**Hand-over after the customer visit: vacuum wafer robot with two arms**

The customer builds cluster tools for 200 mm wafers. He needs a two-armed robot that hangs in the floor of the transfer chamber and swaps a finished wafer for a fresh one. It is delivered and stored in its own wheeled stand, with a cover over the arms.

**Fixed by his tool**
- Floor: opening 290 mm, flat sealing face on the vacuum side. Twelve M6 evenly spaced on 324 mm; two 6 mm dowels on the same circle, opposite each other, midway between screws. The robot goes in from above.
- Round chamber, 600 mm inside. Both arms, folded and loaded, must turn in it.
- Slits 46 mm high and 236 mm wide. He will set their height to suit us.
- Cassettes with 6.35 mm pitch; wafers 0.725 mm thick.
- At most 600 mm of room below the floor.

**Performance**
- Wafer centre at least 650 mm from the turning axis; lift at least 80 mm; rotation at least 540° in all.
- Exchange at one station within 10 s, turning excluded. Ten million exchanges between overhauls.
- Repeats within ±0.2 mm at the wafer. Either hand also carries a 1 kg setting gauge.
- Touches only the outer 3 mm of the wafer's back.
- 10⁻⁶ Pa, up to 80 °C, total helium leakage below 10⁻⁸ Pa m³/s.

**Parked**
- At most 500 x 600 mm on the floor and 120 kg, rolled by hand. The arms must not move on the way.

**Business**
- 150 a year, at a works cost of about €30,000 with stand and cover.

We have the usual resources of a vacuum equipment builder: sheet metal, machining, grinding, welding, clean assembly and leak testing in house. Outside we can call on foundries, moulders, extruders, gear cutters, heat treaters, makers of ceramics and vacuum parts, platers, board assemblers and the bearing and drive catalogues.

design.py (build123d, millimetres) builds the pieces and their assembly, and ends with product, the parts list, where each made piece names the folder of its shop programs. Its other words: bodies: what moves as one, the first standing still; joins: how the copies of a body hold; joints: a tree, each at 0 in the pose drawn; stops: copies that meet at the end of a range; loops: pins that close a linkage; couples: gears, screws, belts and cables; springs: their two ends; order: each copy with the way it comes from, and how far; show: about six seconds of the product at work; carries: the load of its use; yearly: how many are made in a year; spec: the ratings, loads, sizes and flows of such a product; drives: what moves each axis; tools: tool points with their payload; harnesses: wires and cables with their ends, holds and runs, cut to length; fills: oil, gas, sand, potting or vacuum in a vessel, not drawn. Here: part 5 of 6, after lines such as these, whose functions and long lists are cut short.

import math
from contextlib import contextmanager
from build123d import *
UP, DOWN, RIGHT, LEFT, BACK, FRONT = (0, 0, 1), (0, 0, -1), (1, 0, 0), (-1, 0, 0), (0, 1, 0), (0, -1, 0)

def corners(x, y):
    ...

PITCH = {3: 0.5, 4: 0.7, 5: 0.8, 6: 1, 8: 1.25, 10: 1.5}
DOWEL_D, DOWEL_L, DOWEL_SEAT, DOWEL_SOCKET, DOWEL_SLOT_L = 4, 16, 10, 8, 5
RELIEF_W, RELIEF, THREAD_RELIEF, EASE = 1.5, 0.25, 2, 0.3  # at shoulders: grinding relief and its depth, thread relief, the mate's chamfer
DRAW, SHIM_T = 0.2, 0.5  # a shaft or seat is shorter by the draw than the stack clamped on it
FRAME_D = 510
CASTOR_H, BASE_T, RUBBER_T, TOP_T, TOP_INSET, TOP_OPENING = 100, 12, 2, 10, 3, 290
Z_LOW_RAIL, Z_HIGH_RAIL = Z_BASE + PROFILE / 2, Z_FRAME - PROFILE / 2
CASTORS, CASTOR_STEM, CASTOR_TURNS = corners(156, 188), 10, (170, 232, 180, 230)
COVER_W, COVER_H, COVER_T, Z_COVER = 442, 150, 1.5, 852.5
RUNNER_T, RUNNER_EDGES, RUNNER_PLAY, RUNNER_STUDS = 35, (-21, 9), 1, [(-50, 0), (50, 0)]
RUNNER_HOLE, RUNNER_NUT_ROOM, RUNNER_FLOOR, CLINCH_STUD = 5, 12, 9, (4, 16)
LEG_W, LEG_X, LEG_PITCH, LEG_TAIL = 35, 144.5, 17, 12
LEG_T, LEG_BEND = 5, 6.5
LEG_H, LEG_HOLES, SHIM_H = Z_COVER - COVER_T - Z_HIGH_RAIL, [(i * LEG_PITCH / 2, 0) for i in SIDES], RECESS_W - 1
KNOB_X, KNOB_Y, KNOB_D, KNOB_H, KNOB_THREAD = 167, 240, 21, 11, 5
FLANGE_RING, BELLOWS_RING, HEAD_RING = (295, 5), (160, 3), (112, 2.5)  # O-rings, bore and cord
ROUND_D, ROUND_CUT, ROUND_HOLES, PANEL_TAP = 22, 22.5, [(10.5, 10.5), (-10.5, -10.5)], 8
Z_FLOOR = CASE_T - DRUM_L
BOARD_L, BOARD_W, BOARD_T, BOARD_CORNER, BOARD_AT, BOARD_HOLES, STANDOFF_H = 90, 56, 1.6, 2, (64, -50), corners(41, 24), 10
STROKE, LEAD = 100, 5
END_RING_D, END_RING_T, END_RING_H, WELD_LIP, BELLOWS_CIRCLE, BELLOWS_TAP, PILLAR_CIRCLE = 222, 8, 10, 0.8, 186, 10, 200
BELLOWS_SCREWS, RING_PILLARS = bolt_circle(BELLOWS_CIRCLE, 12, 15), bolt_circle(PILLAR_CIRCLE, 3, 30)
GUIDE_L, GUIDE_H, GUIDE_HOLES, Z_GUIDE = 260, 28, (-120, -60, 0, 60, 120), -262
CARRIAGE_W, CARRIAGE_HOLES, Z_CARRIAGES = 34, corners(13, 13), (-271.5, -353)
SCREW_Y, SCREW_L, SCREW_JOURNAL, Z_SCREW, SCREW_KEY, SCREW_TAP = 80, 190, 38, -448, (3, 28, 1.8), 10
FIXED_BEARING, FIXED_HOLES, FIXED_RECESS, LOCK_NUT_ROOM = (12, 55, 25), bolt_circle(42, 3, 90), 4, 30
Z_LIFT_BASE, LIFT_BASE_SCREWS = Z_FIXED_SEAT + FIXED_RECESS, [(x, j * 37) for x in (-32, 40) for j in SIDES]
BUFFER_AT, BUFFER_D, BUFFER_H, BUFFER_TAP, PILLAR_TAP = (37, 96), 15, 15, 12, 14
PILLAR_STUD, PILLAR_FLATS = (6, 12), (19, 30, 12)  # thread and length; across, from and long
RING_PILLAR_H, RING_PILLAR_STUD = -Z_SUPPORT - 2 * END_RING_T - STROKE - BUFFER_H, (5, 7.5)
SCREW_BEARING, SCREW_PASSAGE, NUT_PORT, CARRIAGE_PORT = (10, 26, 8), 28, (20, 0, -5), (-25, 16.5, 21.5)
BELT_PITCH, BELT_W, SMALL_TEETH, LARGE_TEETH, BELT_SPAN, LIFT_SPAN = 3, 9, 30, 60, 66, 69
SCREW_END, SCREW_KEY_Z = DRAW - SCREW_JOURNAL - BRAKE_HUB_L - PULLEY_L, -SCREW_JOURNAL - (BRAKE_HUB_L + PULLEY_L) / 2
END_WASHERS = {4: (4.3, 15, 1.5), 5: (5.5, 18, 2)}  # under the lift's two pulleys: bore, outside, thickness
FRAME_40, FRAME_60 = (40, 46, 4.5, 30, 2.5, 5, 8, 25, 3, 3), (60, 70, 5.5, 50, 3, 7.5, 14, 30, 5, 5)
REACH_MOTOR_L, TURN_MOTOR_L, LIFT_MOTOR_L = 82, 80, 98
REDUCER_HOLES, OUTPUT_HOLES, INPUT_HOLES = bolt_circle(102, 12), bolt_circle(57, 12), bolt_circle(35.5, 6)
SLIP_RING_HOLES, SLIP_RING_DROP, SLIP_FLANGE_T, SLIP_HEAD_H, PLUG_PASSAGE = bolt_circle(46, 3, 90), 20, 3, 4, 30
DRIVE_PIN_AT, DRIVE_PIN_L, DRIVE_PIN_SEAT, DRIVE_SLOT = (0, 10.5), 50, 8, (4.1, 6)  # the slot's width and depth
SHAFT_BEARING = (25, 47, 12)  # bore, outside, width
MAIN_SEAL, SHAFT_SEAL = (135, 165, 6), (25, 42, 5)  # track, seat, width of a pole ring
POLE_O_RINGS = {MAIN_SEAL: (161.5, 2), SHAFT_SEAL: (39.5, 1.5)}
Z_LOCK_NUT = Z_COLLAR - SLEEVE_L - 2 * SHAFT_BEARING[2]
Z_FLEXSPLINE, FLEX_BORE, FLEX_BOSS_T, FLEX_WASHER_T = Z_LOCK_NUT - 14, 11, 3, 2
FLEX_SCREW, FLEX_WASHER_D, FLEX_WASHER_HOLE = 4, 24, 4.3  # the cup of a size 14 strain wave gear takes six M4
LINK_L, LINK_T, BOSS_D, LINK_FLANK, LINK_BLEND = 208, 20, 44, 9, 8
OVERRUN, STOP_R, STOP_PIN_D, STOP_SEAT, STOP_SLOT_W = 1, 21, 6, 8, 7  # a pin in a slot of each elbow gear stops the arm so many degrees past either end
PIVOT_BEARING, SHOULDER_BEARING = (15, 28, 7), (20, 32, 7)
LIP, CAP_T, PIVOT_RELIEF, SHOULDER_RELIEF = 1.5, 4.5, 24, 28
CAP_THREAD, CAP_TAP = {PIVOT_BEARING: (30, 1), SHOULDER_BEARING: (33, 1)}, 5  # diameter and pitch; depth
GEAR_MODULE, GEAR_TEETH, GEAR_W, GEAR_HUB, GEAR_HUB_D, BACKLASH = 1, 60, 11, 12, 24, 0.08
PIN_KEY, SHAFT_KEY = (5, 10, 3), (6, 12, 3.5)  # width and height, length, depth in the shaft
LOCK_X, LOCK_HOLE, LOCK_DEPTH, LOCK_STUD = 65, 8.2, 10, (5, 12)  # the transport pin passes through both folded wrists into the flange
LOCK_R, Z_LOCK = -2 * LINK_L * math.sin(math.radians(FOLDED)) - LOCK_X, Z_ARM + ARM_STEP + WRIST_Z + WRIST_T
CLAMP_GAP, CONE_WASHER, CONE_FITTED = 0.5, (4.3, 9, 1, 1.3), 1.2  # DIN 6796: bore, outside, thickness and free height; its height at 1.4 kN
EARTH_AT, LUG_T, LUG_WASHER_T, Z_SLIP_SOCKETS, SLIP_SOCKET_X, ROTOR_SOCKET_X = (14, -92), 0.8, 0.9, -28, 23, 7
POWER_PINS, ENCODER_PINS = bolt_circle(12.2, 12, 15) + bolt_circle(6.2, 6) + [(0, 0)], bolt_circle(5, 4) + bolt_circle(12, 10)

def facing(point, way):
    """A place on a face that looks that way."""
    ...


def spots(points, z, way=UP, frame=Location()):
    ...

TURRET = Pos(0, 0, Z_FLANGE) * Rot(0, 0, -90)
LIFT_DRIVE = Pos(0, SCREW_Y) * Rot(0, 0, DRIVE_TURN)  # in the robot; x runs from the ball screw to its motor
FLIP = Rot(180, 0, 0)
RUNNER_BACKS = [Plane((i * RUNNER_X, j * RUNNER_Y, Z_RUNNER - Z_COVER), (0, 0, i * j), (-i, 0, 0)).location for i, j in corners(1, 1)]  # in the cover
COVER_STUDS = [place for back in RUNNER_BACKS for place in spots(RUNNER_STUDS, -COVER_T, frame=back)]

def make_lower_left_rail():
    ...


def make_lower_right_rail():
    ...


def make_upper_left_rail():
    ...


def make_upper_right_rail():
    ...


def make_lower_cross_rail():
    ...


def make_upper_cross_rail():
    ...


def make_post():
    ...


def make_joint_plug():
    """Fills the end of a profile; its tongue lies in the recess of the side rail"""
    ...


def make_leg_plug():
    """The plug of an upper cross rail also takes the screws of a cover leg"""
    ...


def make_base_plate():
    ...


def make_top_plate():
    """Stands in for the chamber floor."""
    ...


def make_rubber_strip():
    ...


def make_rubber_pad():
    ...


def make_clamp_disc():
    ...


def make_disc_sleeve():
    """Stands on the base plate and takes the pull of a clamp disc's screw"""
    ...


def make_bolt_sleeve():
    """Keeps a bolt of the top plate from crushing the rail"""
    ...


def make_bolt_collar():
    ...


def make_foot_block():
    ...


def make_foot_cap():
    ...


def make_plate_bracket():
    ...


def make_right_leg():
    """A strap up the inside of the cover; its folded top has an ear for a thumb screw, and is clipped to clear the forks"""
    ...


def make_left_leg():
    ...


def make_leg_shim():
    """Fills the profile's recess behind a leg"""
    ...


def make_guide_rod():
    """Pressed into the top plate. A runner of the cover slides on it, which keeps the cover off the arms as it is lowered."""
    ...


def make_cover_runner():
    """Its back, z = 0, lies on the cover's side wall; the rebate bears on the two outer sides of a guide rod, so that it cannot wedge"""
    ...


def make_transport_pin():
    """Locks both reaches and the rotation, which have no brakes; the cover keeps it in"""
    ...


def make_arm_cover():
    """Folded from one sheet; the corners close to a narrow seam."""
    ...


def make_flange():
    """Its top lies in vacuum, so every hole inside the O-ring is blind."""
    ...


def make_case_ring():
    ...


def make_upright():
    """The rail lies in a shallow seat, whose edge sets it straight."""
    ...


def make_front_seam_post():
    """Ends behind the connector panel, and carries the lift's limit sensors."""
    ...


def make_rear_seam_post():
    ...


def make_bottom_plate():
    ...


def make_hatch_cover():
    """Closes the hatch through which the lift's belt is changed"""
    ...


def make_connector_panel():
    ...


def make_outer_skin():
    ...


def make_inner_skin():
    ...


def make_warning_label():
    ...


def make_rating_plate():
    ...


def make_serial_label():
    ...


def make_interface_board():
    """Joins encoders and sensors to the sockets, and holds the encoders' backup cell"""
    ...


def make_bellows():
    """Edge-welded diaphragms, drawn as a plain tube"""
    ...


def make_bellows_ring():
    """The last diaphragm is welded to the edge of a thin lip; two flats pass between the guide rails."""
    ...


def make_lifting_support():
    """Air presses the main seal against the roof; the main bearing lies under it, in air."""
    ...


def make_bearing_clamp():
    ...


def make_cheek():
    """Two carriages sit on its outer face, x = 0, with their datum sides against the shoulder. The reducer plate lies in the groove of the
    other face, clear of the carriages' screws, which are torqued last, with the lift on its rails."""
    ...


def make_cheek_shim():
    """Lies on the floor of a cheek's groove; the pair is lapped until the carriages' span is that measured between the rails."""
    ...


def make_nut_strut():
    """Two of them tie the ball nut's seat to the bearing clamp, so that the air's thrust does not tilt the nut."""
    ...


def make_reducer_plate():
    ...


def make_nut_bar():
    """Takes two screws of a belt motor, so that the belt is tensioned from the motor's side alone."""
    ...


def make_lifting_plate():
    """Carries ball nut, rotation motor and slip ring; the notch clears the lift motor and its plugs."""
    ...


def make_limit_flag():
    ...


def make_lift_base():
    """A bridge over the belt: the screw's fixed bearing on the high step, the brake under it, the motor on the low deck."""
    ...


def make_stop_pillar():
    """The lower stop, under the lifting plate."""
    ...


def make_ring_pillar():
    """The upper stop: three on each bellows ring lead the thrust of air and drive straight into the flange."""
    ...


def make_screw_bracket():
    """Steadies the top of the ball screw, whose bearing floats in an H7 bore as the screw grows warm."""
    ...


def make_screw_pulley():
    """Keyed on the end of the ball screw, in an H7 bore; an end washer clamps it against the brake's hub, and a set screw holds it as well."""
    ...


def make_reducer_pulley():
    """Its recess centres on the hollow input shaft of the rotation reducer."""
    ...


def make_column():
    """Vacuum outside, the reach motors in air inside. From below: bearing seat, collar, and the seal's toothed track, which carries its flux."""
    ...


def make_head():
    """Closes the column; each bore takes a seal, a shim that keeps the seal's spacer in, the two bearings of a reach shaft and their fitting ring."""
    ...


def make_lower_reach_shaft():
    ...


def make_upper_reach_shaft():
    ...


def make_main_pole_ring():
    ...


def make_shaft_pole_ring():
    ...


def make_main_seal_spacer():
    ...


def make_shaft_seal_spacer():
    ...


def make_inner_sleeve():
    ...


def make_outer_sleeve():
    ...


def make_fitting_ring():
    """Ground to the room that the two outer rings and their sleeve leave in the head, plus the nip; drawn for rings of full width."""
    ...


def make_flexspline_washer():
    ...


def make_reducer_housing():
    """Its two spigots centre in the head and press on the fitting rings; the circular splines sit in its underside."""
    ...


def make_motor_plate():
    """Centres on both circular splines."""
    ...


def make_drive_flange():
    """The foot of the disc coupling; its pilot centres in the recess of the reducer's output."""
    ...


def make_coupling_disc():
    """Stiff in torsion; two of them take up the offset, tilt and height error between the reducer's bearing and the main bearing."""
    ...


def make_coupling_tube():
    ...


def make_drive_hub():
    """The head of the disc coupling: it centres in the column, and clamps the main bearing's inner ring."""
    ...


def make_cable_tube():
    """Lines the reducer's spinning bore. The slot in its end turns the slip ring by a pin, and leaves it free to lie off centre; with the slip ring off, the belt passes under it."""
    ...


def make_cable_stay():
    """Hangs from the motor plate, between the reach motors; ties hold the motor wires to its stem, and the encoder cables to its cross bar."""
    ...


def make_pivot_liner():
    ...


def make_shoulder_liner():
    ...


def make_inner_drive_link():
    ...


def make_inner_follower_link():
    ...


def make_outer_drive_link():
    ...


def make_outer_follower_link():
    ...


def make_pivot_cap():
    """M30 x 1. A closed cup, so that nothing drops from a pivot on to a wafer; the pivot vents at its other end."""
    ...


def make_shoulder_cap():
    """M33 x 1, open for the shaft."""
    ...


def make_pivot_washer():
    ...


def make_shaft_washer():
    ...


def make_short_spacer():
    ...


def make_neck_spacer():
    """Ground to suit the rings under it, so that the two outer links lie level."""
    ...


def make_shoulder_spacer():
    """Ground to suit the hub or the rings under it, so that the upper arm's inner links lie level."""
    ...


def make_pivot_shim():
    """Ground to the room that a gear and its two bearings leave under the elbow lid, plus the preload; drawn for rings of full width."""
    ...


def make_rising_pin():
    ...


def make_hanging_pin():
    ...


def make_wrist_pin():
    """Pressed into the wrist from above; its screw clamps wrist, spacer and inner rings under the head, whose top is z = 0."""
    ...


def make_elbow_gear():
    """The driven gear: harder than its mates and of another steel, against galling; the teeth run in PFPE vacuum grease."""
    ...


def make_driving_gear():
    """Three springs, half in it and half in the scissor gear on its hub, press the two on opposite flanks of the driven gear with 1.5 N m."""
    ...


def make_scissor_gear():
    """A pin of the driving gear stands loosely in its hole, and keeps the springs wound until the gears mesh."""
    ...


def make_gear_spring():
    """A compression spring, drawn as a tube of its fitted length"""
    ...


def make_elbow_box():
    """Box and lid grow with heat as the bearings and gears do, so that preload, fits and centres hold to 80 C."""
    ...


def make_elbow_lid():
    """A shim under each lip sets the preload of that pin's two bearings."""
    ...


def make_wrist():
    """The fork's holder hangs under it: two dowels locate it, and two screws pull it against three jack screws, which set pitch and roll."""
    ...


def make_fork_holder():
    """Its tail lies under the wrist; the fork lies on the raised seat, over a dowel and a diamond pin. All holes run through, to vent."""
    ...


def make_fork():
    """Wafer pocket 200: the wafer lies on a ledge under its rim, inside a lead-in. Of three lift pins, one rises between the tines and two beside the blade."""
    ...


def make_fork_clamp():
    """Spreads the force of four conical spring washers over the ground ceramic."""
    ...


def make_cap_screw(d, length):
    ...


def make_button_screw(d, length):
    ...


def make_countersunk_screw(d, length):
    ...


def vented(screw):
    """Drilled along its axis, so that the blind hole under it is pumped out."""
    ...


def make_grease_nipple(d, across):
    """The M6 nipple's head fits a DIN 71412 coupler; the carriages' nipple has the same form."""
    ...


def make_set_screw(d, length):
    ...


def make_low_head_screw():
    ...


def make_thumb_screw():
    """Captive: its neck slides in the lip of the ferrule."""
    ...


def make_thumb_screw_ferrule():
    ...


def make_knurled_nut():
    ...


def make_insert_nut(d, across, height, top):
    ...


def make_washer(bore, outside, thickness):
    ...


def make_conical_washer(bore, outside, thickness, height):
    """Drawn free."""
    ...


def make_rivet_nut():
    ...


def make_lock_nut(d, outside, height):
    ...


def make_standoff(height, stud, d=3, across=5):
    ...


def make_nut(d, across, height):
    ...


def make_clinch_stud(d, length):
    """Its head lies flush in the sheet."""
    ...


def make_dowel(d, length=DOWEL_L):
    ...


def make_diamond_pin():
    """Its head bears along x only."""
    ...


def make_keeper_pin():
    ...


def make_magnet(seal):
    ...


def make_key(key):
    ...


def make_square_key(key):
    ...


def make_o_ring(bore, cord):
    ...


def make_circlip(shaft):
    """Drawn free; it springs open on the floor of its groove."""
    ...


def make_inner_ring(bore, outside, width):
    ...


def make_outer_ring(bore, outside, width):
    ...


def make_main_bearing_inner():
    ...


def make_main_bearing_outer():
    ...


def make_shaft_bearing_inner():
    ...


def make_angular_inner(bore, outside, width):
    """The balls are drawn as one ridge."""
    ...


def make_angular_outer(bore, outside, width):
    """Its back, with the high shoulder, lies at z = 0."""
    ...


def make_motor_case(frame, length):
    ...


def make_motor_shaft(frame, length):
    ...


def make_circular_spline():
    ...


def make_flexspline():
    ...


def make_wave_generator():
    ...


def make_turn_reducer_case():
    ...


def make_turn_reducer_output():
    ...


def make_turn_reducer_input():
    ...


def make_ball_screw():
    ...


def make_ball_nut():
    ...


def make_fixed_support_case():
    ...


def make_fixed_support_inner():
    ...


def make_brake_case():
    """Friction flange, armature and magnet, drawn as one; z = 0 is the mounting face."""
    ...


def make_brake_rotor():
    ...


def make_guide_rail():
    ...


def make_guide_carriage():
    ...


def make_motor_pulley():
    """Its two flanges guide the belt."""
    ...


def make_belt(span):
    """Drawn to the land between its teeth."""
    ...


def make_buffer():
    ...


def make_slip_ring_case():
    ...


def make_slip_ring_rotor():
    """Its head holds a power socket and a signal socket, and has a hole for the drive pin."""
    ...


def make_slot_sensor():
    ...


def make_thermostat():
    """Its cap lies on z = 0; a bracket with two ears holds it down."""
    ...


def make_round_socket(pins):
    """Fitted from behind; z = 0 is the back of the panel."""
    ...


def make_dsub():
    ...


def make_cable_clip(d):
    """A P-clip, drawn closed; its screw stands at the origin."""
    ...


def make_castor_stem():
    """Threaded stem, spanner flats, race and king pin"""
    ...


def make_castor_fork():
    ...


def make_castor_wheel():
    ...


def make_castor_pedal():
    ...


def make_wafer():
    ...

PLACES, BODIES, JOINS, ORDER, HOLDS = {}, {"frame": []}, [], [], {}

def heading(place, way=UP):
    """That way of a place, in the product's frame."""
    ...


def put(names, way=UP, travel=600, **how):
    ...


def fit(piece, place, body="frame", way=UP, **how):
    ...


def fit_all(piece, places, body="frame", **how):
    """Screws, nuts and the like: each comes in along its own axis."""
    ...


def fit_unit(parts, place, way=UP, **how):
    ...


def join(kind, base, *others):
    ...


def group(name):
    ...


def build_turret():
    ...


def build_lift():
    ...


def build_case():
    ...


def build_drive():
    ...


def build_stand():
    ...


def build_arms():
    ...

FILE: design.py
def build_cover():
    lock = TURRET * Pos(-LOCK_R, 0, Z_LOCK)
    with group("transport pin"):
        fit("Transport pin", lock * FLIP, "transport pin")
        fit("Knurled nut", lock, "transport pin")
    put(["@transport pin"])
    for turn in (0, 180):
        for piece, i in (("Left leg", -1), ("Right leg", 1)):
            at = Rot(0, 0, turn) * Pos(i * LEG_X, -FRAME_D / 2, Z_HIGH_RAIL)
            fit("Leg shim", at * Rot(-90, 0, 0), way=heading(at, FRONT))
            fit(piece, at, way=heading(at, FRONT))
            seats = [at * facing((hole, -LEG_T, 0), FRONT) for hole, _ in LEG_HOLES]
            fit_all("Washer M5", seats)
            fit_all("Screw M5x20", [seat * Pos(0, 0, 1) for seat in seats])
    with group("cover"):
        cover = fit("Arm cover", Pos(0, 0, Z_COVER), "cover")
        backs = [Pos(0, 0, Z_COVER) * back for back in RUNNER_BACKS]
        for place in COVER_STUDS:
            join("press", cover, fit("Clinch stud", Pos(0, 0, Z_COVER) * place, "cover", heading(place, DOWN)))
        fit_all("Cover runner", backs, "cover", travel=100)
        for piece, z in (("Washer M4", RUNNER_FLOOR), ("Nut M4", RUNNER_FLOOR + 0.8)):
            fit_all(piece, [seat for back in backs for seat in spots(RUNNER_STUDS, z, frame=back)], "cover", travel=100)
        for k, at in enumerate(corners(KNOB_X, KNOB_Y), 1):
            ferrule, _ = fit_unit({"Thumb screw ferrule": "cover", "Thumb screw": f"thumb screw {k}"}, Pos(*at, Z_COVER))
            join("press", cover, ferrule)
    put(["@cover"])


build_turret()
build_lift()
build_case()
build_drive()
build_stand()
build_arms()
build_cover()


def placed(piece, part):
    return [place * part for place in PLACES[piece]]


if __name__ == "__main__":
    assembly = Compound(children=[
        *placed("Base plate", make_base_plate()),  # Base plate
        *placed("Top plate", make_top_plate()),  # Top plate
        *placed("Lower left rail", make_lower_left_rail()),  # Lower left rail
        *placed("Lower right rail", make_lower_right_rail()),  # Lower right rail
        *placed("Upper left rail", make_upper_left_rail()),  # Upper left rail
        *placed("Upper right rail", make_upper_right_rail()),  # Upper right rail
        *placed("Lower cross rail", make_lower_cross_rail()),  # Lower cross rail
        *placed("Upper cross rail", make_upper_cross_rail()),  # Upper cross rail
        *placed("Post", make_post()),  # Post
        *placed("Joint plug", make_joint_plug()),  # Joint plug
        *placed("Leg plug", make_leg_plug()),  # Leg plug
        *placed("Clamp disc", make_clamp_disc()),  # Clamp disc
        *placed("Disc sleeve", make_disc_sleeve()),  # Disc sleeve
        *placed("Bolt sleeve", make_bolt_sleeve()),  # Bolt sleeve
        *placed("Rubber strip", make_rubber_strip()),  # Rubber strip
        *placed("Rubber pad", make_rubber_pad()),  # Rubber pad
        *placed("Bolt collar", make_bolt_collar()),  # Bolt collar
        *placed("Plate bracket", make_plate_bracket()),  # Plate bracket
        *placed("Foot block", make_foot_block()),  # Foot block
        *placed("Foot cap", make_foot_cap()),  # Foot cap
        *placed("Guide rod", make_guide_rod()),  # Guide rod
        *placed("Left leg", make_left_leg()),  # Left leg
        *placed("Right leg", make_right_leg()),  # Right leg
        *placed("Leg shim", make_leg_shim()),  # Leg shim
        *placed("Transport pin", make_transport_pin()),  # Transport pin
        *placed("Knurled nut", make_knurled_nut()),  # Knurled nut
        *placed("Arm cover", make_arm_cover()),  # Arm cover
        *placed("Cover runner", make_cover_runner()),  # Cover runner
        *placed("Flange", make_flange()),  # Flange
        *placed("Case ring", make_case_ring()),  # Case ring
        *placed("Upright", make_upright()),  # Upright
        *placed("Front seam post", make_front_seam_post()),  # Front seam post
        *placed("Rear seam post", make_rear_seam_post()),  # Rear seam post
        *placed("Bottom plate", make_bottom_plate()),  # Bottom plate
        *placed("Connector panel", make_connector_panel()),  # Connector panel
        *placed("Outer skin", make_outer_skin()),  # Outer skin
        *placed("Inner skin", make_inner_skin()),  # Inner skin
        *placed("Interface board", make_interface_board()),  # Interface board
        *placed("Bellows", make_bellows()),  # Bellows
        *placed("Bellows ring", make_bellows_ring()),  # Bellows ring
        *placed("Lifting support", make_lifting_support()),  # Lifting support
        *placed("Bearing clamp", make_bearing_clamp()),  # Bearing clamp
        *placed("Cheek", make_cheek()),  # Cheek
        *placed("Reducer plate", make_reducer_plate()),  # Reducer plate
        *placed("Lifting plate", make_lifting_plate()),  # Lifting plate
        *placed("Limit flag", make_limit_flag()),  # Limit flag
        *placed("Lift base", make_lift_base()),  # Lift base
        *placed("Stop pillar", make_stop_pillar()),  # Stop pillar
        *placed("Screw bracket", make_screw_bracket()),  # Screw bracket
        *placed("Column", make_column()),  # Column
        *placed("Head", make_head()),  # Head
        *placed("Lower reach shaft", make_lower_reach_shaft()),  # Lower reach shaft
        *placed("Upper reach shaft", make_upper_reach_shaft()),  # Upper reach shaft
        *placed("Main pole ring", make_main_pole_ring()),  # Main pole ring
        *placed("Shaft pole ring", make_shaft_pole_ring()),  # Shaft pole ring
        *placed("Main seal spacer", make_main_seal_spacer()),  # Main seal spacer
        *placed("Shaft seal spacer", make_shaft_seal_spacer()),  # Shaft seal spacer
        *placed("Drive flange", make_drive_flange()),  # Drive flange
        *placed("Coupling tube", make_coupling_tube()),  # Coupling tube
        *placed("Inner sleeve", make_inner_sleeve()),  # Inner sleeve
        *placed("Outer sleeve", make_outer_sleeve()),  # Outer sleeve
        *placed("Flexspline washer", make_flexspline_washer()),  # Flexspline washer
        *placed("Reducer housing", make_reducer_housing()),  # Reducer housing
        *placed("Motor plate", make_motor_plate()),  # Motor plate
        *placed("Drive hub", make_drive_hub()),  # Drive hub
        *placed("Cable tube", make_cable_tube()),  # Cable tube
        *placed("Inner drive link", make_inner_drive_link()),  # Inner drive link
        *placed("Inner follower link", make_inner_follower_link()),  # Inner follower link
        *placed("Outer drive link", make_outer_drive_link()),  # Outer drive link
        *placed("Outer follower link", make_outer_follower_link()),  # Outer follower link
        *placed("Pivot cap", make_pivot_cap()),  # Pivot cap
        *placed("Shoulder cap", make_shoulder_cap()),  # Shoulder cap
        *placed("Pivot washer", make_pivot_washer()),  # Pivot washer
        *placed("Shaft washer", make_shaft_washer()),  # Shaft washer
        *placed("Short spacer", make_short_spacer()),  # Short spacer
        *placed("Neck spacer", make_neck_spacer()),  # Neck spacer
        *placed("Shoulder spacer", make_shoulder_spacer()),  # Shoulder spacer
        *placed("Rising pin", make_rising_pin()),  # Rising pin
        *placed("Hanging pin", make_hanging_pin()),  # Hanging pin
        *placed("Wrist pin", make_wrist_pin()),  # Wrist pin
        *placed("Elbow gear", make_elbow_gear()),  # Elbow gear
        *placed("Elbow box", make_elbow_box()),  # Elbow box
        *placed("Elbow lid", make_elbow_lid()),  # Elbow lid
        *placed("Wrist", make_wrist()),  # Wrist
        *placed("Fork", make_fork()),  # Fork
        *placed("Fork holder", make_fork_holder()),  # Fork holder
        *placed("Fork clamp", make_fork_clamp()),  # Fork clamp
        *placed("Screw pulley", make_screw_pulley()),  # Screw pulley
        *placed("Reducer pulley", make_reducer_pulley()),  # Reducer pulley
        *placed("Cable stay", make_cable_stay()),  # Cable stay
        *placed("Ring pillar", make_ring_pillar()),  # Ring pillar
        *placed("Nut bar", make_nut_bar()),  # Nut bar
        *placed("Hatch cover", make_hatch_cover()),  # Hatch cover
        *placed("Coupling disc", make_coupling_disc()),  # Coupling disc
        *placed("Cheek shim", make_cheek_shim()),  # Cheek shim
        *placed("Nut strut", make_nut_strut()),  # Nut strut
        *placed("Driving gear", make_driving_gear()),  # Driving gear
        *placed("Scissor gear", make_scissor_gear()),  # Scissor gear
        *placed("Gear spring", make_gear_spring()),  # Gear spring
        *placed("Pivot liner", make_pivot_liner()),  # Pivot liner
        *placed("Shoulder liner", make_shoulder_liner()),  # Shoulder liner
        *placed("Fitting ring", make_fitting_ring()),  # Fitting ring
        *placed("Pivot shim", make_pivot_shim()),  # Pivot shim
        *placed("Screw M3x6", make_cap_screw(3, 6)),  # Screw M3x6
        *placed("Screw M3x10", make_cap_screw(3, 10)),  # Screw M3x10
        *placed("Screw M3x12", make_cap_screw(3, 12)),  # Screw M3x12
        *placed("Screw M3x25", make_cap_screw(3, 25)),  # Screw M3x25
        *placed("Screw M4x10", make_cap_screw(4, 10)),  # Screw M4x10
        *placed("Screw M4x12", make_cap_screw(4, 12)),  # Screw M4x12
        *placed("Screw M4x16", make_cap_screw(4, 16)),  # Screw M4x16
        *placed("Screw M4x20", make_cap_screw(4, 20)),  # Screw M4x20
        *placed("Screw M5x10", make_cap_screw(5, 10)),  # Screw M5x10
        *placed("Screw M5x12", make_cap_screw(5, 12)),  # Screw M5x12
        *placed("Screw M5x16", make_cap_screw(5, 16)),  # Screw M5x16
        *placed("Screw M5x20", make_cap_screw(5, 20)),  # Screw M5x20
        *placed("Screw M5x30", make_cap_screw(5, 30)),  # Screw M5x30
        *placed("Screw M5x65", make_cap_screw(5, 65)),  # Screw M5x65
        *placed("Screw M6x20", make_cap_screw(6, 20)),  # Screw M6x20
        *placed("Screw M6x25", make_cap_screw(6, 25)),  # Screw M6x25
        *placed("Screw M6x35", make_cap_screw(6, 35)),  # Screw M6x35
        *placed("Screw M6x40", make_cap_screw(6, 40)),  # Screw M6x40
        *placed("Screw M6x60", make_cap_screw(6, 60)),  # Screw M6x60
        *placed("Screw M6x150", make_cap_screw(6, 150)),  # Screw M6x150
        *placed("Plate bolt", make_cap_screw(8, 75)),  # Plate bolt
        *placed("Coupling screw", make_cap_screw(5, 10)),  # Coupling screw
        *placed("Flexspline screw", make_cap_screw(FLEX_SCREW, 10)),  # Flexspline screw
        *placed("Circular spline screw", make_cap_screw(3, 12)),  # Circular spline screw
        *placed("Button screw M3x6", make_button_screw(3, 6)),  # Button screw M3x6
        *placed("Button screw M3x8", make_button_screw(3, 8)),  # Button screw M3x8
        *placed("Button screw M4x16", make_button_screw(4, 16)),  # Button screw M4x16
        *placed("Earth screw", make_button_screw(5, 10)),  # Earth screw
        *placed("Countersunk screw M4x12", vented(make_countersunk_screw(4, 12))),  # Countersunk screw M4x12
        *placed("Countersunk screw M6x16", vented(make_countersunk_screw(6, 16))),  # Countersunk screw M6x16
        *placed("Vented screw M4x20", vented(make_cap_screw(4, 20))),  # Vented screw M4x20
        *placed("Grease nipple M4", make_grease_nipple(4, 6)),  # Grease nipple M4
        *placed("Grease nipple M6", make_grease_nipple(6, 7)),  # Grease nipple M6
        *placed("Set screw M3x4", make_set_screw(3, 4)),  # Set screw M3x4
        *placed("Set screw M4x5", make_set_screw(4, 5)),  # Set screw M4x5
        *placed("Set screw M6x12", make_set_screw(6, 12)),  # Set screw M6x12
        *placed("Clinch stud", make_clinch_stud(*CLINCH_STUD)),  # Clinch stud
        *placed("Nut M4", make_nut(4, 7, 3.2)),  # Nut M4
        *placed("Nut M8", make_insert_nut(8, 13, 6.8, 9.2)),  # Nut M8
        *placed("Washer M4", make_washer(4.3, 9, 0.8)),  # Washer M4
        *placed("Washer M5", make_washer(5.3, 10, 1)),  # Washer M5
        *placed("Washer M8", make_washer(8.4, 16, 1.6)),  # Washer M8
        *placed("Spring washer M4", make_washer(4.1, 7.6, LUG_WASHER_T)),  # Spring washer M4
        *placed("Conical spring washer M4", make_conical_washer(*CONE_WASHER)),  # Conical spring washer M4
        *placed("End washer M4", make_washer(*END_WASHERS[4])),  # End washer M4
        *placed("End washer M5", make_washer(*END_WASHERS[5])),  # End washer M5
        *placed("Shaft shim", make_washer(37, SHAFT_BEARING[1], SHIM_T)),  # Shaft shim
        *placed("Dowel", make_dowel(DOWEL_D)),  # Dowel
        *placed("Diamond pin", make_diamond_pin()),  # Diamond pin
        *placed("Stop pin", make_dowel(STOP_PIN_D)),  # Stop pin
        *placed("Drive pin", make_dowel(DOWEL_D, DRIVE_PIN_L)),  # Drive pin
        *placed("Keeper pin", make_keeper_pin()),  # Keeper pin
        *placed("Circlip", make_circlip(SCREW_BEARING[0])),  # Circlip
        *placed("Gear circlip", make_circlip(GEAR_HUB_D)),  # Gear circlip
        *placed("Large washer M3", make_washer(3.2, 9, 0.8)),  # Large washer M3
        *placed("Joint screw", make_low_head_screw()),  # Joint screw
        *placed("Thumb screw", make_thumb_screw()),  # Thumb screw
        *placed("Thumb screw ferrule", make_thumb_screw_ferrule()),  # Thumb screw ferrule
        *placed("Rivet nut", make_rivet_nut()),  # Rivet nut
        *placed("Lock nut M25", make_lock_nut(25, 38, 12)),  # Lock nut M25
        *placed("Lock nut M12", make_lock_nut(12, 22, 8)),  # Lock nut M12
        *placed("Board standoff", make_standoff(STANDOFF_H, 6)),  # Board standoff
        *placed("Slip ring standoff", make_standoff(SLIP_RING_DROP, 8, 4, 7)),  # Slip ring standoff
        *placed("Jack screw", make_standoff(5, 6)),  # Jack screw
        *placed("Key 3x28", make_key(SCREW_KEY)),  # Key 3x28
        *placed("Key 5x10", make_square_key(PIN_KEY)),  # Key 5x10
        *placed("Key 6x12", make_key(SHAFT_KEY)),  # Key 6x12
        *placed("Flange O-ring", make_o_ring(*FLANGE_RING)),  # Flange O-ring
        *placed("Bellows O-ring", make_o_ring(*BELLOWS_RING)),  # Bellows O-ring
        *placed("Head O-ring", make_o_ring(*HEAD_RING)),  # Head O-ring
        *placed("Main pole O-ring", make_o_ring(*POLE_O_RINGS[MAIN_SEAL])),  # Main pole O-ring
        *placed("Shaft pole O-ring", make_o_ring(*POLE_O_RINGS[SHAFT_SEAL])),  # Shaft pole O-ring
        *placed("Main seal magnet", make_magnet(MAIN_SEAL)),  # Main seal magnet
        *placed("Shaft seal magnet", make_magnet(SHAFT_SEAL)),  # Shaft seal magnet
        *placed("Pivot bearing inner", make_angular_inner(*PIVOT_BEARING)),  # Pivot bearing inner
        *placed("Pivot bearing outer", make_angular_outer(*PIVOT_BEARING)),  # Pivot bearing outer
        *placed("Shoulder bearing inner", make_angular_inner(*SHOULDER_BEARING)),  # Shoulder bearing inner
        *placed("Shoulder bearing outer", make_angular_outer(*SHOULDER_BEARING)),  # Shoulder bearing outer
        *placed("Screw bearing inner", make_inner_ring(*SCREW_BEARING)),  # Screw bearing inner
        *placed("Screw bearing outer", make_outer_ring(*SCREW_BEARING)),  # Screw bearing outer
        *placed("Main bearing inner", make_main_bearing_inner()),  # Main bearing inner
        *placed("Main bearing outer", make_main_bearing_outer()),  # Main bearing outer
        *placed("Shaft bearing inner", make_shaft_bearing_inner()),  # Shaft bearing inner
        *placed("Shaft bearing outer", make_angular_outer(*SHAFT_BEARING)),  # Shaft bearing outer
        *placed("Reach motor case", make_motor_case(FRAME_40, REACH_MOTOR_L)),  # Reach motor case
        *placed("Reach motor shaft", make_motor_shaft(FRAME_40, REACH_MOTOR_L)),  # Reach motor shaft
        *placed("Rotation motor case", make_motor_case(FRAME_60, TURN_MOTOR_L)),  # Rotation motor case
        *placed("Rotation motor shaft", make_motor_shaft(FRAME_60, TURN_MOTOR_L)),  # Rotation motor shaft
        *placed("Lift motor case", make_motor_case(FRAME_60, LIFT_MOTOR_L)),  # Lift motor case
        *placed("Lift motor shaft", make_motor_shaft(FRAME_60, LIFT_MOTOR_L)),  # Lift motor shaft
        *placed("Circular spline", make_circular_spline()),  # Circular spline
        *placed("Flexspline", make_flexspline()),  # Flexspline
        *placed("Wave generator", make_wave_generator()),  # Wave generator
        *placed("Rotation reducer case", make_turn_reducer_case()),  # Rotation reducer case
        *placed("Rotation reducer output", make_turn_reducer_output()),  # Rotation reducer output
        *placed("Rotation reducer input", make_turn_reducer_input()),  # Rotation reducer input
        *placed("Ball screw", make_ball_screw()),  # Ball screw
        *placed("Ball nut", make_ball_nut()),  # Ball nut
        *placed("Fixed support case", make_fixed_support_case()),  # Fixed support case
        *placed("Fixed support inner", make_fixed_support_inner()),  # Fixed support inner
        *placed("Brake case", make_brake_case()),  # Brake case
        *placed("Brake rotor", make_brake_rotor()),  # Brake rotor
        *placed("Guide rail", make_guide_rail()),  # Guide rail
        *placed("Guide carriage", make_guide_carriage()),  # Guide carriage
        *placed("Motor pulley", make_motor_pulley()),  # Motor pulley
        *placed("Timing belt", make_belt(BELT_SPAN)),  # Timing belt
        *placed("Lift belt", make_belt(LIFT_SPAN)),  # Lift belt
        *placed("Buffer", make_buffer()),  # Buffer
        *placed("Slip ring case", make_slip_ring_case()),  # Slip ring case
        *placed("Slip ring rotor", make_slip_ring_rotor()),  # Slip ring rotor
        *placed("Limit sensor", make_slot_sensor()),  # Limit sensor
        *placed("Thermostat", make_thermostat()),  # Thermostat
        *placed("Power socket", make_round_socket(POWER_PINS)),  # Power socket
        *placed("Encoder socket", make_round_socket(ENCODER_PINS)),  # Encoder socket
        *placed("Signal socket", make_dsub()),  # Signal socket
        *placed("Cable clip 3", make_cable_clip(3)),  # Cable clip 3
        *placed("Cable clip 4", make_cable_clip(4)),  # Cable clip 4
        *placed("Cable clip 5", make_cable_clip(5)),  # Cable clip 5
        *placed("Cable clip 8", make_cable_clip(8)),  # Cable clip 8
        *placed("Castor stem", make_castor_stem()),  # Castor stem
        *placed("Castor fork", make_castor_fork()),  # Castor fork
        *placed("Castor wheel", make_castor_wheel()),  # Castor wheel
        *placed("Castor pedal", make_castor_pedal()),  # Castor pedal
        *placed("Warning label", make_warning_label()),  # Warning label
        *placed("Serial label", make_serial_label()),  # Serial label
        *placed("Rating plate", make_rating_plate()),  # Rating plate
        *placed("Wafer", make_wafer()),  # Wafer
    ])


# ---- Parts list: material and look
ALUMINIUM, ANODISED, EXTRUSION = ("aluminium 6061-T6", "aluminium"), ("aluminium 6061-T6", "anodised aluminium"), ("aluminium 6063-T6", "anodised aluminium")
STAINLESS, VACUUM_STAINLESS, HARD_STAINLESS = (("stainless steel " + grade, "stainless") for grade in ("304", "316L", "17-4PH"))
BEARING_STAINLESS, MAGNETIC_STAINLESS = (("stainless steel " + grade, "stainless") for grade in ("440C", "420"))
SPRING_STAINLESS, MAGNET = ("stainless spring steel 301", "stainless"), ("samarium cobalt", "grey steel")
RUBBER, FKM, BLACK_PLASTIC, LABEL = ("rubber EPDM", "black rubber"), ("rubber FKM", "black rubber"), ("PBT", "black plastic"), ("PET", "white plastic")
BRIGHT_STEEL, ALLOY_STEEL, SHAFT_STEEL = ("bearing steel", "bright steel"), ("alloy steel", "grey steel"), ("steel C45", "steel")
BLACK_STEEL, ZINC_STEEL = ("steel C45", "blackened steel"), ("zinc steel", "zinc steel")
MOTOR_CASE, SOCKET_SHELL, NYLON = ("aluminium and steel", "black paint"), ("aluminium", "black paint"), ("PA6", "black plastic")

REACH_MOTOR = "AC servo motor 40 flange, 0.1 kW, 3000 rpm"
TURN_MOTOR = "AC servo motor 60 flange, 0.2 kW, 3000 rpm"
LIFT_MOTOR = "AC servo motor 60 flange, 0.4 kW, 3000 rpm"
BRAKE = "spring-applied brake 71 x 19, 3.2 N m, 24 V 12 W, hub bore 10 with keyway, with leads"
REACH_REDUCER = "strain wave reducer, cup component set 14, 80 to 1, 7.8 N m, bore 8"
TURN_REDUCER = "strain wave reducer, hollow unit 25, 50 to 1, 39 N m, bore 29"
BALL_SCREW = "ball screw and nut 16 x 5, thread 190 long, 13.5 kN"
FIXED_SUPPORT = "flanged ball screw support, double-row axial angular contact bearing 12 x 55 x 25, 60 deg, sealed, 17 kN"
GUIDE = "profile rail and carriage 15, standard, 260 long, 11.4 kN"
CROSSED_ROLLERS = "crossed roller bearing 120 x 180 x 25, split outer ring, 100 kN"
ANGULAR_CONTACT = "angular contact bearing 7005, 25 x 47 x 12, 15 deg, P4"
PIVOT_PAIR = "angular contact bearing 71902, 15 x 28 x 7, stainless, matched for light preload, vacuum grease"
SHOULDER_PAIR = "angular contact bearing 71804, 20 x 32 x 7, stainless, matched for light preload, vacuum grease"
SLIP_RING = "servo slip ring 35 x 60, flange 56, 8 power ways 600 V 5 A, 14 signal ways screened from them, sockets on case and rotor"
PANEL_SCREW = "captive thumb screw M5, knurled domed head 21, press-in ferrule for a hole of 7"
CASTOR = "swivel castor with brake, 75 x 23 rubber, 100 high, pedal radius 86, stem M10 x 12, 75 kg"


def thread(d, start, end, pitch=None, male=False):
    return {"male": male, "d": d, "pitch": pitch or PITCH[d], "from": start, "to": end}


def axial(d, start, end, pitch=None, male=False):
    return thread(d, (0, 0, start), (0, 0, end), pitch, male)


def cap_thread(bearing, start, end, male=False):
    d, pitch = CAP_THREAD[bearing]
    return axial(d, start, end, pitch, male)


def stud_thread(d, length):
    return axial(d, -THREAD_RELIEF, -length, male=True)


def tapped(d, points, start, end):
    return [thread(d, (x, y, start), (x, y, end)) for x, y in points]


def made(stuff, **more):
    return {"material": stuff[0], "finish": stuff[1], **more}


def bought(name, stuff, grams, **more):
    return {"bought": name, "grams": grams, **made(stuff, **more)}


def standard(name, finish="stainless"):
    return {"bought": name, "finish": finish}


def o_ring_entry(bore, cord):
    return {"bought": f"ORING {bore}x{cord}", **made(FKM)}


SHAFT_THREAD = axial(25, Z_LOCK_NUT - 2, Z_FLEXSPLINE, 1.5, male=True)
PILLAR_FOOT = (LIFT_DRIVE.inverse() * Pos(*BUFFER_AT, Z_LIFT_BASE - Z_FLOOR)).position

MADE = {
    "Base plate": made(ALUMINIUM),
    "Top plate": made(ALUMINIUM),
    "Lower left rail": made(EXTRUSION),
    "Lower right rail": made(EXTRUSION),
    "Upper left rail": made(EXTRUSION),
    "Upper right rail": made(EXTRUSION),
    "Lower cross rail": made(EXTRUSION),
    "Upper cross rail": made(EXTRUSION),
    "Post": made(EXTRUSION),
    "Joint plug": made(ALUMINIUM),
    "Leg plug": made(ALUMINIUM),
    "Clamp disc": made(STAINLESS),
    "Disc sleeve": made(STAINLESS),
    "Bolt sleeve": made(STAINLESS),
    "Rubber strip": made(RUBBER),
    "Rubber pad": made(RUBBER),
    "Bolt collar": made(STAINLESS),
    "Plate bracket": made(STAINLESS),
    "Foot block": made(("PA6 cast", "#7d8ba3 plastic")),
    "Foot cap": made(STAINLESS),
    "Guide rod": made(HARD_STAINLESS),
    "Left leg": made(STAINLESS),
    "Right leg": made(STAINLESS),
    "Leg shim": made(STAINLESS),
    "Arm cover": made(STAINLESS),
    "Cover runner": made(("UHMW-PE", "white plastic")),
    "Transport pin": made(HARD_STAINLESS, threads=[stud_thread(*LOCK_STUD)]),
    "Flange": made(STAINLESS),
    "Case ring": made(ALUMINIUM),
    "Upright": made(ALUMINIUM),
    "Front seam post": made(ALUMINIUM),
    "Rear seam post": made(ALUMINIUM),
    "Bottom plate": made(ALUMINIUM),
    "Connector panel": made(STAINLESS),
    "Outer skin": made(STAINLESS),
    "Inner skin": made(STAINLESS),
    "Interface board": made(("FR4", "green plastic")),
    "Bellows": made(HARD_STAINLESS),
    "Bellows ring": made(VACUUM_STAINLESS, threads=tapped(RING_PILLAR_STUD[0], RING_PILLARS, END_RING_T, 0)),
    "Lifting support": made(STAINLESS),
    "Bearing clamp": made(STAINLESS),
    "Cheek": made(ALUMINIUM),
    "Reducer plate": made(ALUMINIUM),
    "Lifting plate": made(ALUMINIUM),
    "Limit flag": made(STAINLESS),
    "Lift base": made(ALUMINIUM, threads=[thread(PILLAR_STUD[0], PILLAR_FOOT, PILLAR_FOOT - Vector(0, 0, PILLAR_TAP))]),
    "Stop pillar": made(STAINLESS, threads=[stud_thread(*PILLAR_STUD)]),
    "Screw bracket": made(ALUMINIUM),
    "Column": made(MAGNETIC_STAINLESS),
    "Head": made(STAINLESS),
    "Lower reach shaft": made(HARD_STAINLESS, threads=[SHAFT_THREAD]),
    "Upper reach shaft": made(HARD_STAINLESS, threads=[SHAFT_THREAD]),
    "Main pole ring": made(MAGNETIC_STAINLESS),
    "Shaft pole ring": made(MAGNETIC_STAINLESS),
    "Main seal spacer": made(STAINLESS),
    "Shaft seal spacer": made(STAINLESS),
    "Drive flange": made(ALUMINIUM),
    "Coupling tube": made(ALUMINIUM),
    "Inner sleeve": made(STAINLESS),
    "Outer sleeve": made(STAINLESS),
    "Flexspline washer": made(STAINLESS),
    "Reducer housing": made(ALUMINIUM),
    "Motor plate": made(ALUMINIUM),
    "Drive hub": made(ALUMINIUM),
    "Cable tube": made(ALUMINIUM),
    "Inner drive link": made(ALUMINIUM),
    "Inner follower link": made(ALUMINIUM),
    "Outer drive link": made(ALUMINIUM),
    "Outer follower link": made(ALUMINIUM),
    "Pivot cap": made(STAINLESS, threads=[cap_thread(PIVOT_BEARING, CAP_T, 0, male=True)]),
    "Shoulder cap": made(STAINLESS, threads=[cap_thread(SHOULDER_BEARING, CAP_T, 0, male=True)]),
    "Pivot washer": made(STAINLESS),
    "Shaft washer": made(STAINLESS),
    "Short spacer": made(STAINLESS),
    "Neck spacer": made(STAINLESS),
    "Shoulder spacer": made(STAINLESS),
    "Rising pin": made(HARD_STAINLESS),
    "Hanging pin": made(HARD_STAINLESS),
    "Wrist pin": made(HARD_STAINLESS),
    "Elbow gear": made(BEARING_STAINLESS),
    "Elbow box": made(MAGNETIC_STAINLESS),
    "Elbow lid": made(MAGNETIC_STAINLESS),
    "Wrist": made(ALUMINIUM),
    "Fork": made(("ceramic Al2O3", "#f1ecd8 plastic")),
    "Fork holder": made(ALUMINIUM),
    "Fork clamp": made(STAINLESS),
    "Screw pulley": made(ANODISED),
    "Reducer pulley": made(ANODISED),
    "Cable stay": made(STAINLESS),
    "Ring pillar": made(STAINLESS, threads=[stud_thread(*RING_PILLAR_STUD)]),
    "Nut bar": made(STAINLESS),
    "Hatch cover": made(STAINLESS),

    "Coupling disc": made(SPRING_STAINLESS),
    "Cheek shim": made(STAINLESS),
    "Nut strut": made(STAINLESS),
    "Driving gear": made(HARD_STAINLESS),
    "Scissor gear": made(HARD_STAINLESS),
    "Gear spring": made(STAINLESS),
    "Pivot liner": made(MAGNETIC_STAINLESS, threads=[cap_thread(PIVOT_BEARING, LINK_T, LINK_T - CAP_TAP)]),
    "Shoulder liner": made(MAGNETIC_STAINLESS, threads=[cap_thread(SHOULDER_BEARING, LINK_T, LINK_T - CAP_TAP)]),
    "Fitting ring": made(MAGNETIC_STAINLESS),
    "Pivot shim": made(MAGNETIC_STAINLESS),
}
BOUGHT = {
    "Screw M3x6": standard("ISO4762 M3x6"),
    "Screw M3x10": standard("ISO4762 M3x10"),
    "Screw M3x12": standard("ISO4762 M3x12"),
    "Screw M3x25": standard("ISO4762 M3x25"),
    "Screw M4x10": standard("ISO4762 M4x10"),
    "Screw M4x12": standard("ISO4762 M4x12"),
    "Screw M4x16": standard("ISO4762 M4x16"),
    "Screw M4x20": standard("ISO4762 M4x20"),
    "Screw M5x10": standard("ISO4762 M5x10"),
    "Screw M5x12": standard("ISO4762 M5x12"),
    "Screw M5x16": standard("ISO4762 M5x16"),
    "Screw M5x20": standard("ISO4762 M5x20"),
    "Screw M5x30": standard("ISO4762 M5x30"),
    "Screw M5x65": standard("ISO4762 M5x65"),
    "Screw M6x20": standard("ISO4762 M6x20"),
    "Screw M6x25": standard("ISO4762 M6x25"),
    "Screw M6x35": standard("ISO4762 M6x35"),
    "Screw M6x40": standard("ISO4762 M6x40"),
    "Screw M6x60": standard("ISO4762 M6x60"),
    "Screw M6x150": standard("ISO4762 M6x150"),
    "Plate bolt": standard("ISO4762 M8x75", "blackened steel"),
    "Coupling screw": standard("ISO4762 M5x10", "blackened steel"),  # class 12.9: friction carries the turret's torque
    "Flexspline screw": standard("ISO4762 M4x10", "blackened steel"),  # class 12.9: friction carries the reducer's torque
    "Circular spline screw": standard("ISO4762 M3x12", "blackened steel"),  # class 12.9
    "Button screw M3x6": standard("ISO7380 M3x6"),
    "Button screw M3x8": standard("ISO7380 M3x8"),
    "Button screw M4x16": standard("ISO7380 M4x16"),
    "Earth screw": standard("ISO7380 M5x10", "blackened steel"),
    "Countersunk screw M4x12": bought("vented countersunk socket screw M4x12", STAINLESS, 1.3, threads=[axial(4, -2.5, -12, male=True)]),
    "Countersunk screw M6x16": bought("vented countersunk socket screw M6x16", STAINLESS, 4, threads=[axial(6, -3.7, -16, male=True)]),
    "Vented screw M4x20": bought("vented socket cap screw M4x20", STAINLESS, 2.7, threads=[axial(4, 0, -20, male=True)]),
    "Grease nipple M4": bought("grease nipple M4, straight", ZINC_STEEL, 1, threads=[axial(4, 0, -3.5, male=True)]),
    "Grease nipple M6": bought("grease nipple M6, straight", ZINC_STEEL, 3.1, threads=[axial(6, 0, -5.5, male=True)]),
    "Set screw M3x4": standard("ISO4026 M3x4"),
    "Set screw M4x5": standard("ISO4026 M4x5"),
    "Set screw M6x12": standard("ISO4026 M6x12"),
    "Clinch stud": standard("STUD M4x16"),  # hardened, for stainless sheet
    "Nut M4": standard("ISO4032 M4"),
    "Nut M8": standard("ISO7040 M8"),
    "Washer M4": standard("ISO7089 M4"),
    "Washer M5": standard("ISO7089 M5"),
    "Washer M8": standard("ISO7089 M8"),
    "Spring washer M4": bought("spring lock washer M4, DIN 127 B, 4.1 x 7.6 x 0.9", SPRING_STAINLESS, 0.2),  # drawn flat and without its split
    "Conical spring washer M4": bought("conical spring washer DIN 6796 M4, 4.3 x 9 x 1, 1.3 high, stainless", SPRING_STAINLESS, 0.4, flexible=True),
    "End washer M4": bought("extra large washer 4.3 x 15 x 1.5", STAINLESS, 1.9),
    "End washer M5": bought("extra large washer ISO 7094 M5, 5.5 x 18 x 2", STAINLESS, 3.6),
    "Shaft shim": bought("shim ring 37 x 47 x 0.5, stainless, DIN 988", STAINLESS, 2.6),
    "Dowel": standard("ISO2338 4x16"),
    "Diamond pin": bought("diamond locating pin 4 x 16, press-fit shank, stainless", STAINLESS, 1.5),
    "Stop pin": standard("ISO2338 6x16"),
    "Drive pin": standard("ISO2338 4x50"),
    "Keeper pin": bought("slotted spring pin ISO 8752 3 x 10, stainless", SPRING_STAINLESS, 0.4),
    "Gear circlip": bought("shaft circlip DIN 471 24 x 1.2, groove 22.9 x 1.3, stainless", SPRING_STAINLESS, 1.8, flexible=True),
    "Circlip": bought("shaft circlip DIN 471 10 x 1, groove 9.6 x 1.1", ("spring steel", "blackened spring steel"), 0.4, flexible=True),
    "Large washer M3": bought("large washer ISO 7093 M3", STAINLESS, 0.4),
    "Joint screw": bought("extra low head socket screw M8x12", STAINLESS, 6, threads=[axial(8, 0, -12, male=True)]),
    "Thumb screw": bought(PANEL_SCREW, STAINLESS, 15, threads=[axial(KNOB_THREAD, -COVER_T, -COVER_T - LEG_T, male=True)]),
    "Thumb screw ferrule": bought(PANEL_SCREW, STAINLESS, 5),
    "Knurled nut": standard("DIN466 M5"),
    "Rivet nut": bought("blind rivet nut M5, flat head 10 x 1.5, grip 0.5-3, steel", ZINC_STEEL, 2, threads=[axial(5, -6.5, -12)]),
    "Lock nut M25": bought("precision lock nut M25 x 1.5, 38 x 12", BLACK_STEEL, 57, threads=[axial(25, 0, 12, 1.5)]),
    "Lock nut M12": bought("precision lock nut M12 x 1, 22 x 8", BLACK_STEEL, 16, threads=[axial(12, 0, 8, 1)]),
    "Board standoff": bought("hexagon standoff M3x10, male-female", STAINLESS, 1.6, threads=[axial(3, 0, -6, male=True), axial(3, 10, 3)]),
    "Slip ring standoff": bought("hexagon standoff M4x20, male-female", STAINLESS, 6, threads=[axial(4, 0, -8, male=True), axial(4, SLIP_RING_DROP, 6)]),
    "Jack screw": bought("D-sub jack screw M3", STAINLESS, 1, threads=[axial(3, 0, -6, male=True), axial(3, 5, 1.5)]),
    "Key 3x28": bought("parallel key DIN 6885 A 3 x 3 x 28", STAINLESS, 1.9),
    "Key 5x10": bought("parallel key DIN 6885 B 5 x 5 x 10", STAINLESS, 2),
    "Key 6x12": bought("parallel key DIN 6885 A 6 x 6 x 12", STAINLESS, 3),
    "Flange O-ring": o_ring_entry(*FLANGE_RING),
    "Bellows O-ring": o_ring_entry(*BELLOWS_RING),
    "Head O-ring": o_ring_entry(*HEAD_RING),
    "Main pole O-ring": o_ring_entry(*POLE_O_RINGS[MAIN_SEAL]),
    "Shaft pole O-ring": o_ring_entry(*POLE_O_RINGS[SHAFT_SEAL]),
    "Main seal magnet": bought("ring magnet SmCo 158 x 142 x 5, magnetised along its axis", MAGNET, 156),
    "Shaft seal magnet": bought("ring magnet SmCo 40 x 30 x 3, magnetised along its axis", MAGNET, 14),
    "Pivot bearing inner": bought(PIVOT_PAIR, BEARING_STAINLESS, 6),
    "Pivot bearing outer": bought(PIVOT_PAIR, BEARING_STAINLESS, 10),
    "Shoulder bearing inner": bought(SHOULDER_PAIR, BEARING_STAINLESS, 7),
    "Shoulder bearing outer": bought(SHOULDER_PAIR, BEARING_STAINLESS, 11),
    "Screw bearing inner": standard("BEARING 6000"),
    "Screw bearing outer": standard("BEARING 6000"),
    "Main bearing inner": bought(CROSSED_ROLLERS, BRIGHT_STEEL, 1114),
    "Main bearing outer": bought(CROSSED_ROLLERS, BRIGHT_STEEL, 1506),
    "Shaft bearing inner": bought(ANGULAR_CONTACT, BRIGHT_STEEL, 35),
    "Shaft bearing outer": bought(ANGULAR_CONTACT, BRIGHT_STEEL, 43),
    "Reach motor case": bought(REACH_MOTOR, MOTOR_CASE, 435),
    "Reach motor shaft": bought(REACH_MOTOR, SHAFT_STEEL, 46, threads=[axial(3, 25, 19)]),
    "Rotation motor case": bought(TURN_MOTOR, MOTOR_CASE, 783),
    "Rotation motor shaft": bought(TURN_MOTOR, SHAFT_STEEL, 117, threads=[axial(5, 30, 20)]),
    "Lift motor case": bought(LIFT_MOTOR, MOTOR_CASE, 1044),
    "Lift motor shaft": bought(LIFT_MOTOR, SHAFT_STEEL, 156, threads=[axial(5, 30, 20)]),
    "Circular spline": bought(REACH_REDUCER, ALLOY_STEEL, 45),
    "Flexspline": bought(REACH_REDUCER, ALLOY_STEEL, 18),
    "Wave generator": bought(REACH_REDUCER, BRIGHT_STEEL, 27, threads=[thread(3, (7.3, 0, 8), (4, 0, 8))]),
    "Rotation reducer case": bought(TURN_REDUCER, ALLOY_STEEL, 1428),
    "Rotation reducer output": bought(TURN_REDUCER, BRIGHT_STEEL, 420, threads=tapped(4, OUTPUT_HOLES, 21, 15)),
    "Rotation reducer input": bought(TURN_REDUCER, ALLOY_STEEL, 200, threads=tapped(3, INPUT_HOLES, -33.5, -29)),
    "Ball screw": bought(BALL_SCREW, BRIGHT_STEEL, 335, threads=[axial(16, 0, SCREW_L, LEAD, male=True), axial(12, -SCREW_JOURNAL, 1 - FIXED_BEARING[2], 1, male=True),
                                                                 axial(4, SCREW_END, SCREW_END + SCREW_TAP)]),
    "Ball nut": bought(BALL_SCREW, BRIGHT_STEEL, 220, threads=[axial(16, 0, -50, LEAD), thread(6, NUT_PORT, Vector(NUT_PORT) - (8, 0, 0))]),
    "Fixed support case": bought(FIXED_SUPPORT, BRIGHT_STEEL, 305),
    "Fixed support inner": bought(FIXED_SUPPORT, BRIGHT_STEEL, 65),
    "Brake case": bought(BRAKE, ZINC_STEEL, 340),
    "Brake rotor": bought(BRAKE, SHAFT_STEEL, 60),
    "Guide rail": bought(GUIDE, BRIGHT_STEEL, 377),
    "Guide carriage": bought(GUIDE, BRIGHT_STEEL, 180, threads=[*tapped(4, CARRIAGE_HOLES, GUIDE_H, GUIDE_H - 5), thread(4, CARRIAGE_PORT, Vector(CARRIAGE_PORT) - (0, 5, 0))]),
    "Motor pulley": bought("timing pulley HTD 3M, 30 teeth, 9 mm belt, bore 14, keyway", ALUMINIUM, 21, threads=[thread(4, (12, 0, 3.75), (7, 0, 3.75))]),
    "Timing belt": bought("timing belt round-tooth 3 mm, 9 wide, endless, 270 long, 90 teeth", ("rubber", "black rubber"), 5.3, flexible=True),
    "Lift belt": bought("timing belt round-tooth 3 mm, 9 wide, endless, 276 long, 92 teeth", ("rubber", "black rubber"), 5.4, flexible=True),
    "Buffer": bought("rubber buffer 15 x 15, one stud M4", ("rubber", "black rubber"), 6, threads=[axial(4, 0, -10, male=True)]),
    "Slip ring case": bought(SLIP_RING, ("aluminium", "black paint"), 75),
    "Slip ring rotor": bought(SLIP_RING, ("brass", "brass"), 35),
    "Limit sensor": bought("slot photoelectric sensor, gap 5, 24 V 0.5 W, with leads", BLACK_PLASTIC, 3),
    "Thermostat": bought("bimetal disc thermostat, 80 C, opens when hot, 10 A", ("phenolic", "black plastic"), 6),
    "Power socket": bought("circular panel socket 22 mm, 19 pins, 250 V 5 A", SOCKET_SHELL, 28, threads=tapped(3, ROUND_HOLES, 0, -3.5)),
    "Encoder socket": bought("circular panel socket 22 mm, 14 pins, 125 V 3 A", SOCKET_SHELL, 27, threads=tapped(3, ROUND_HOLES, 0, -3.5)),
    "Signal socket": bought("D-sub 25 panel connector, pins, solder cups", ("steel", "nickel"), 12),
    **{f"Cable clip {d}": bought(f"nylon cable clip {d}, one screw M4", NYLON, 0.6, flexible=True) for d in (3, 4, 5, 8)},
    "Castor stem": bought(CASTOR, ZINC_STEEL, 42, threads=[axial(CASTOR_STEM, 0, BASE_T, male=True)]),
    "Castor fork": bought(CASTOR, ZINC_STEEL, 131),
    "Castor wheel": bought(CASTOR, ("rubber", "black rubber"), 98),
    "Castor pedal": bought(CASTOR, BLACK_STEEL, 32),
    "Warning label": bought("self-adhesive label 74 x 31", LABEL, 0.6),
    "Serial label": bought("self-adhesive label 50 x 8", LABEL, 0.1),
    "Rating plate": bought("self-adhesive foil plate 65 x 27", ALUMINIUM, 1),
    "Wafer": bought("silicon wafer 200", ("crystal silicon", "#3c4258 paint"), 53, prop=True),
}


# ---- Joints
def hinge(name, on, moves, place, axis=UP, **more):
    return {"name": name, "type": "hinge", "on": on, "moves": moves, "at": place.position, "axis": heading(place, axis), **more}


def axes(lift=0, rotation=0, lower=0, upper=0):
    return {"lift": lift, "rotation": rotation, "lower reach": lower, "upper reach": upper}


KNOB_TURNS, COVER_LIFT, PIN_LIFT = 2340, 520, 300
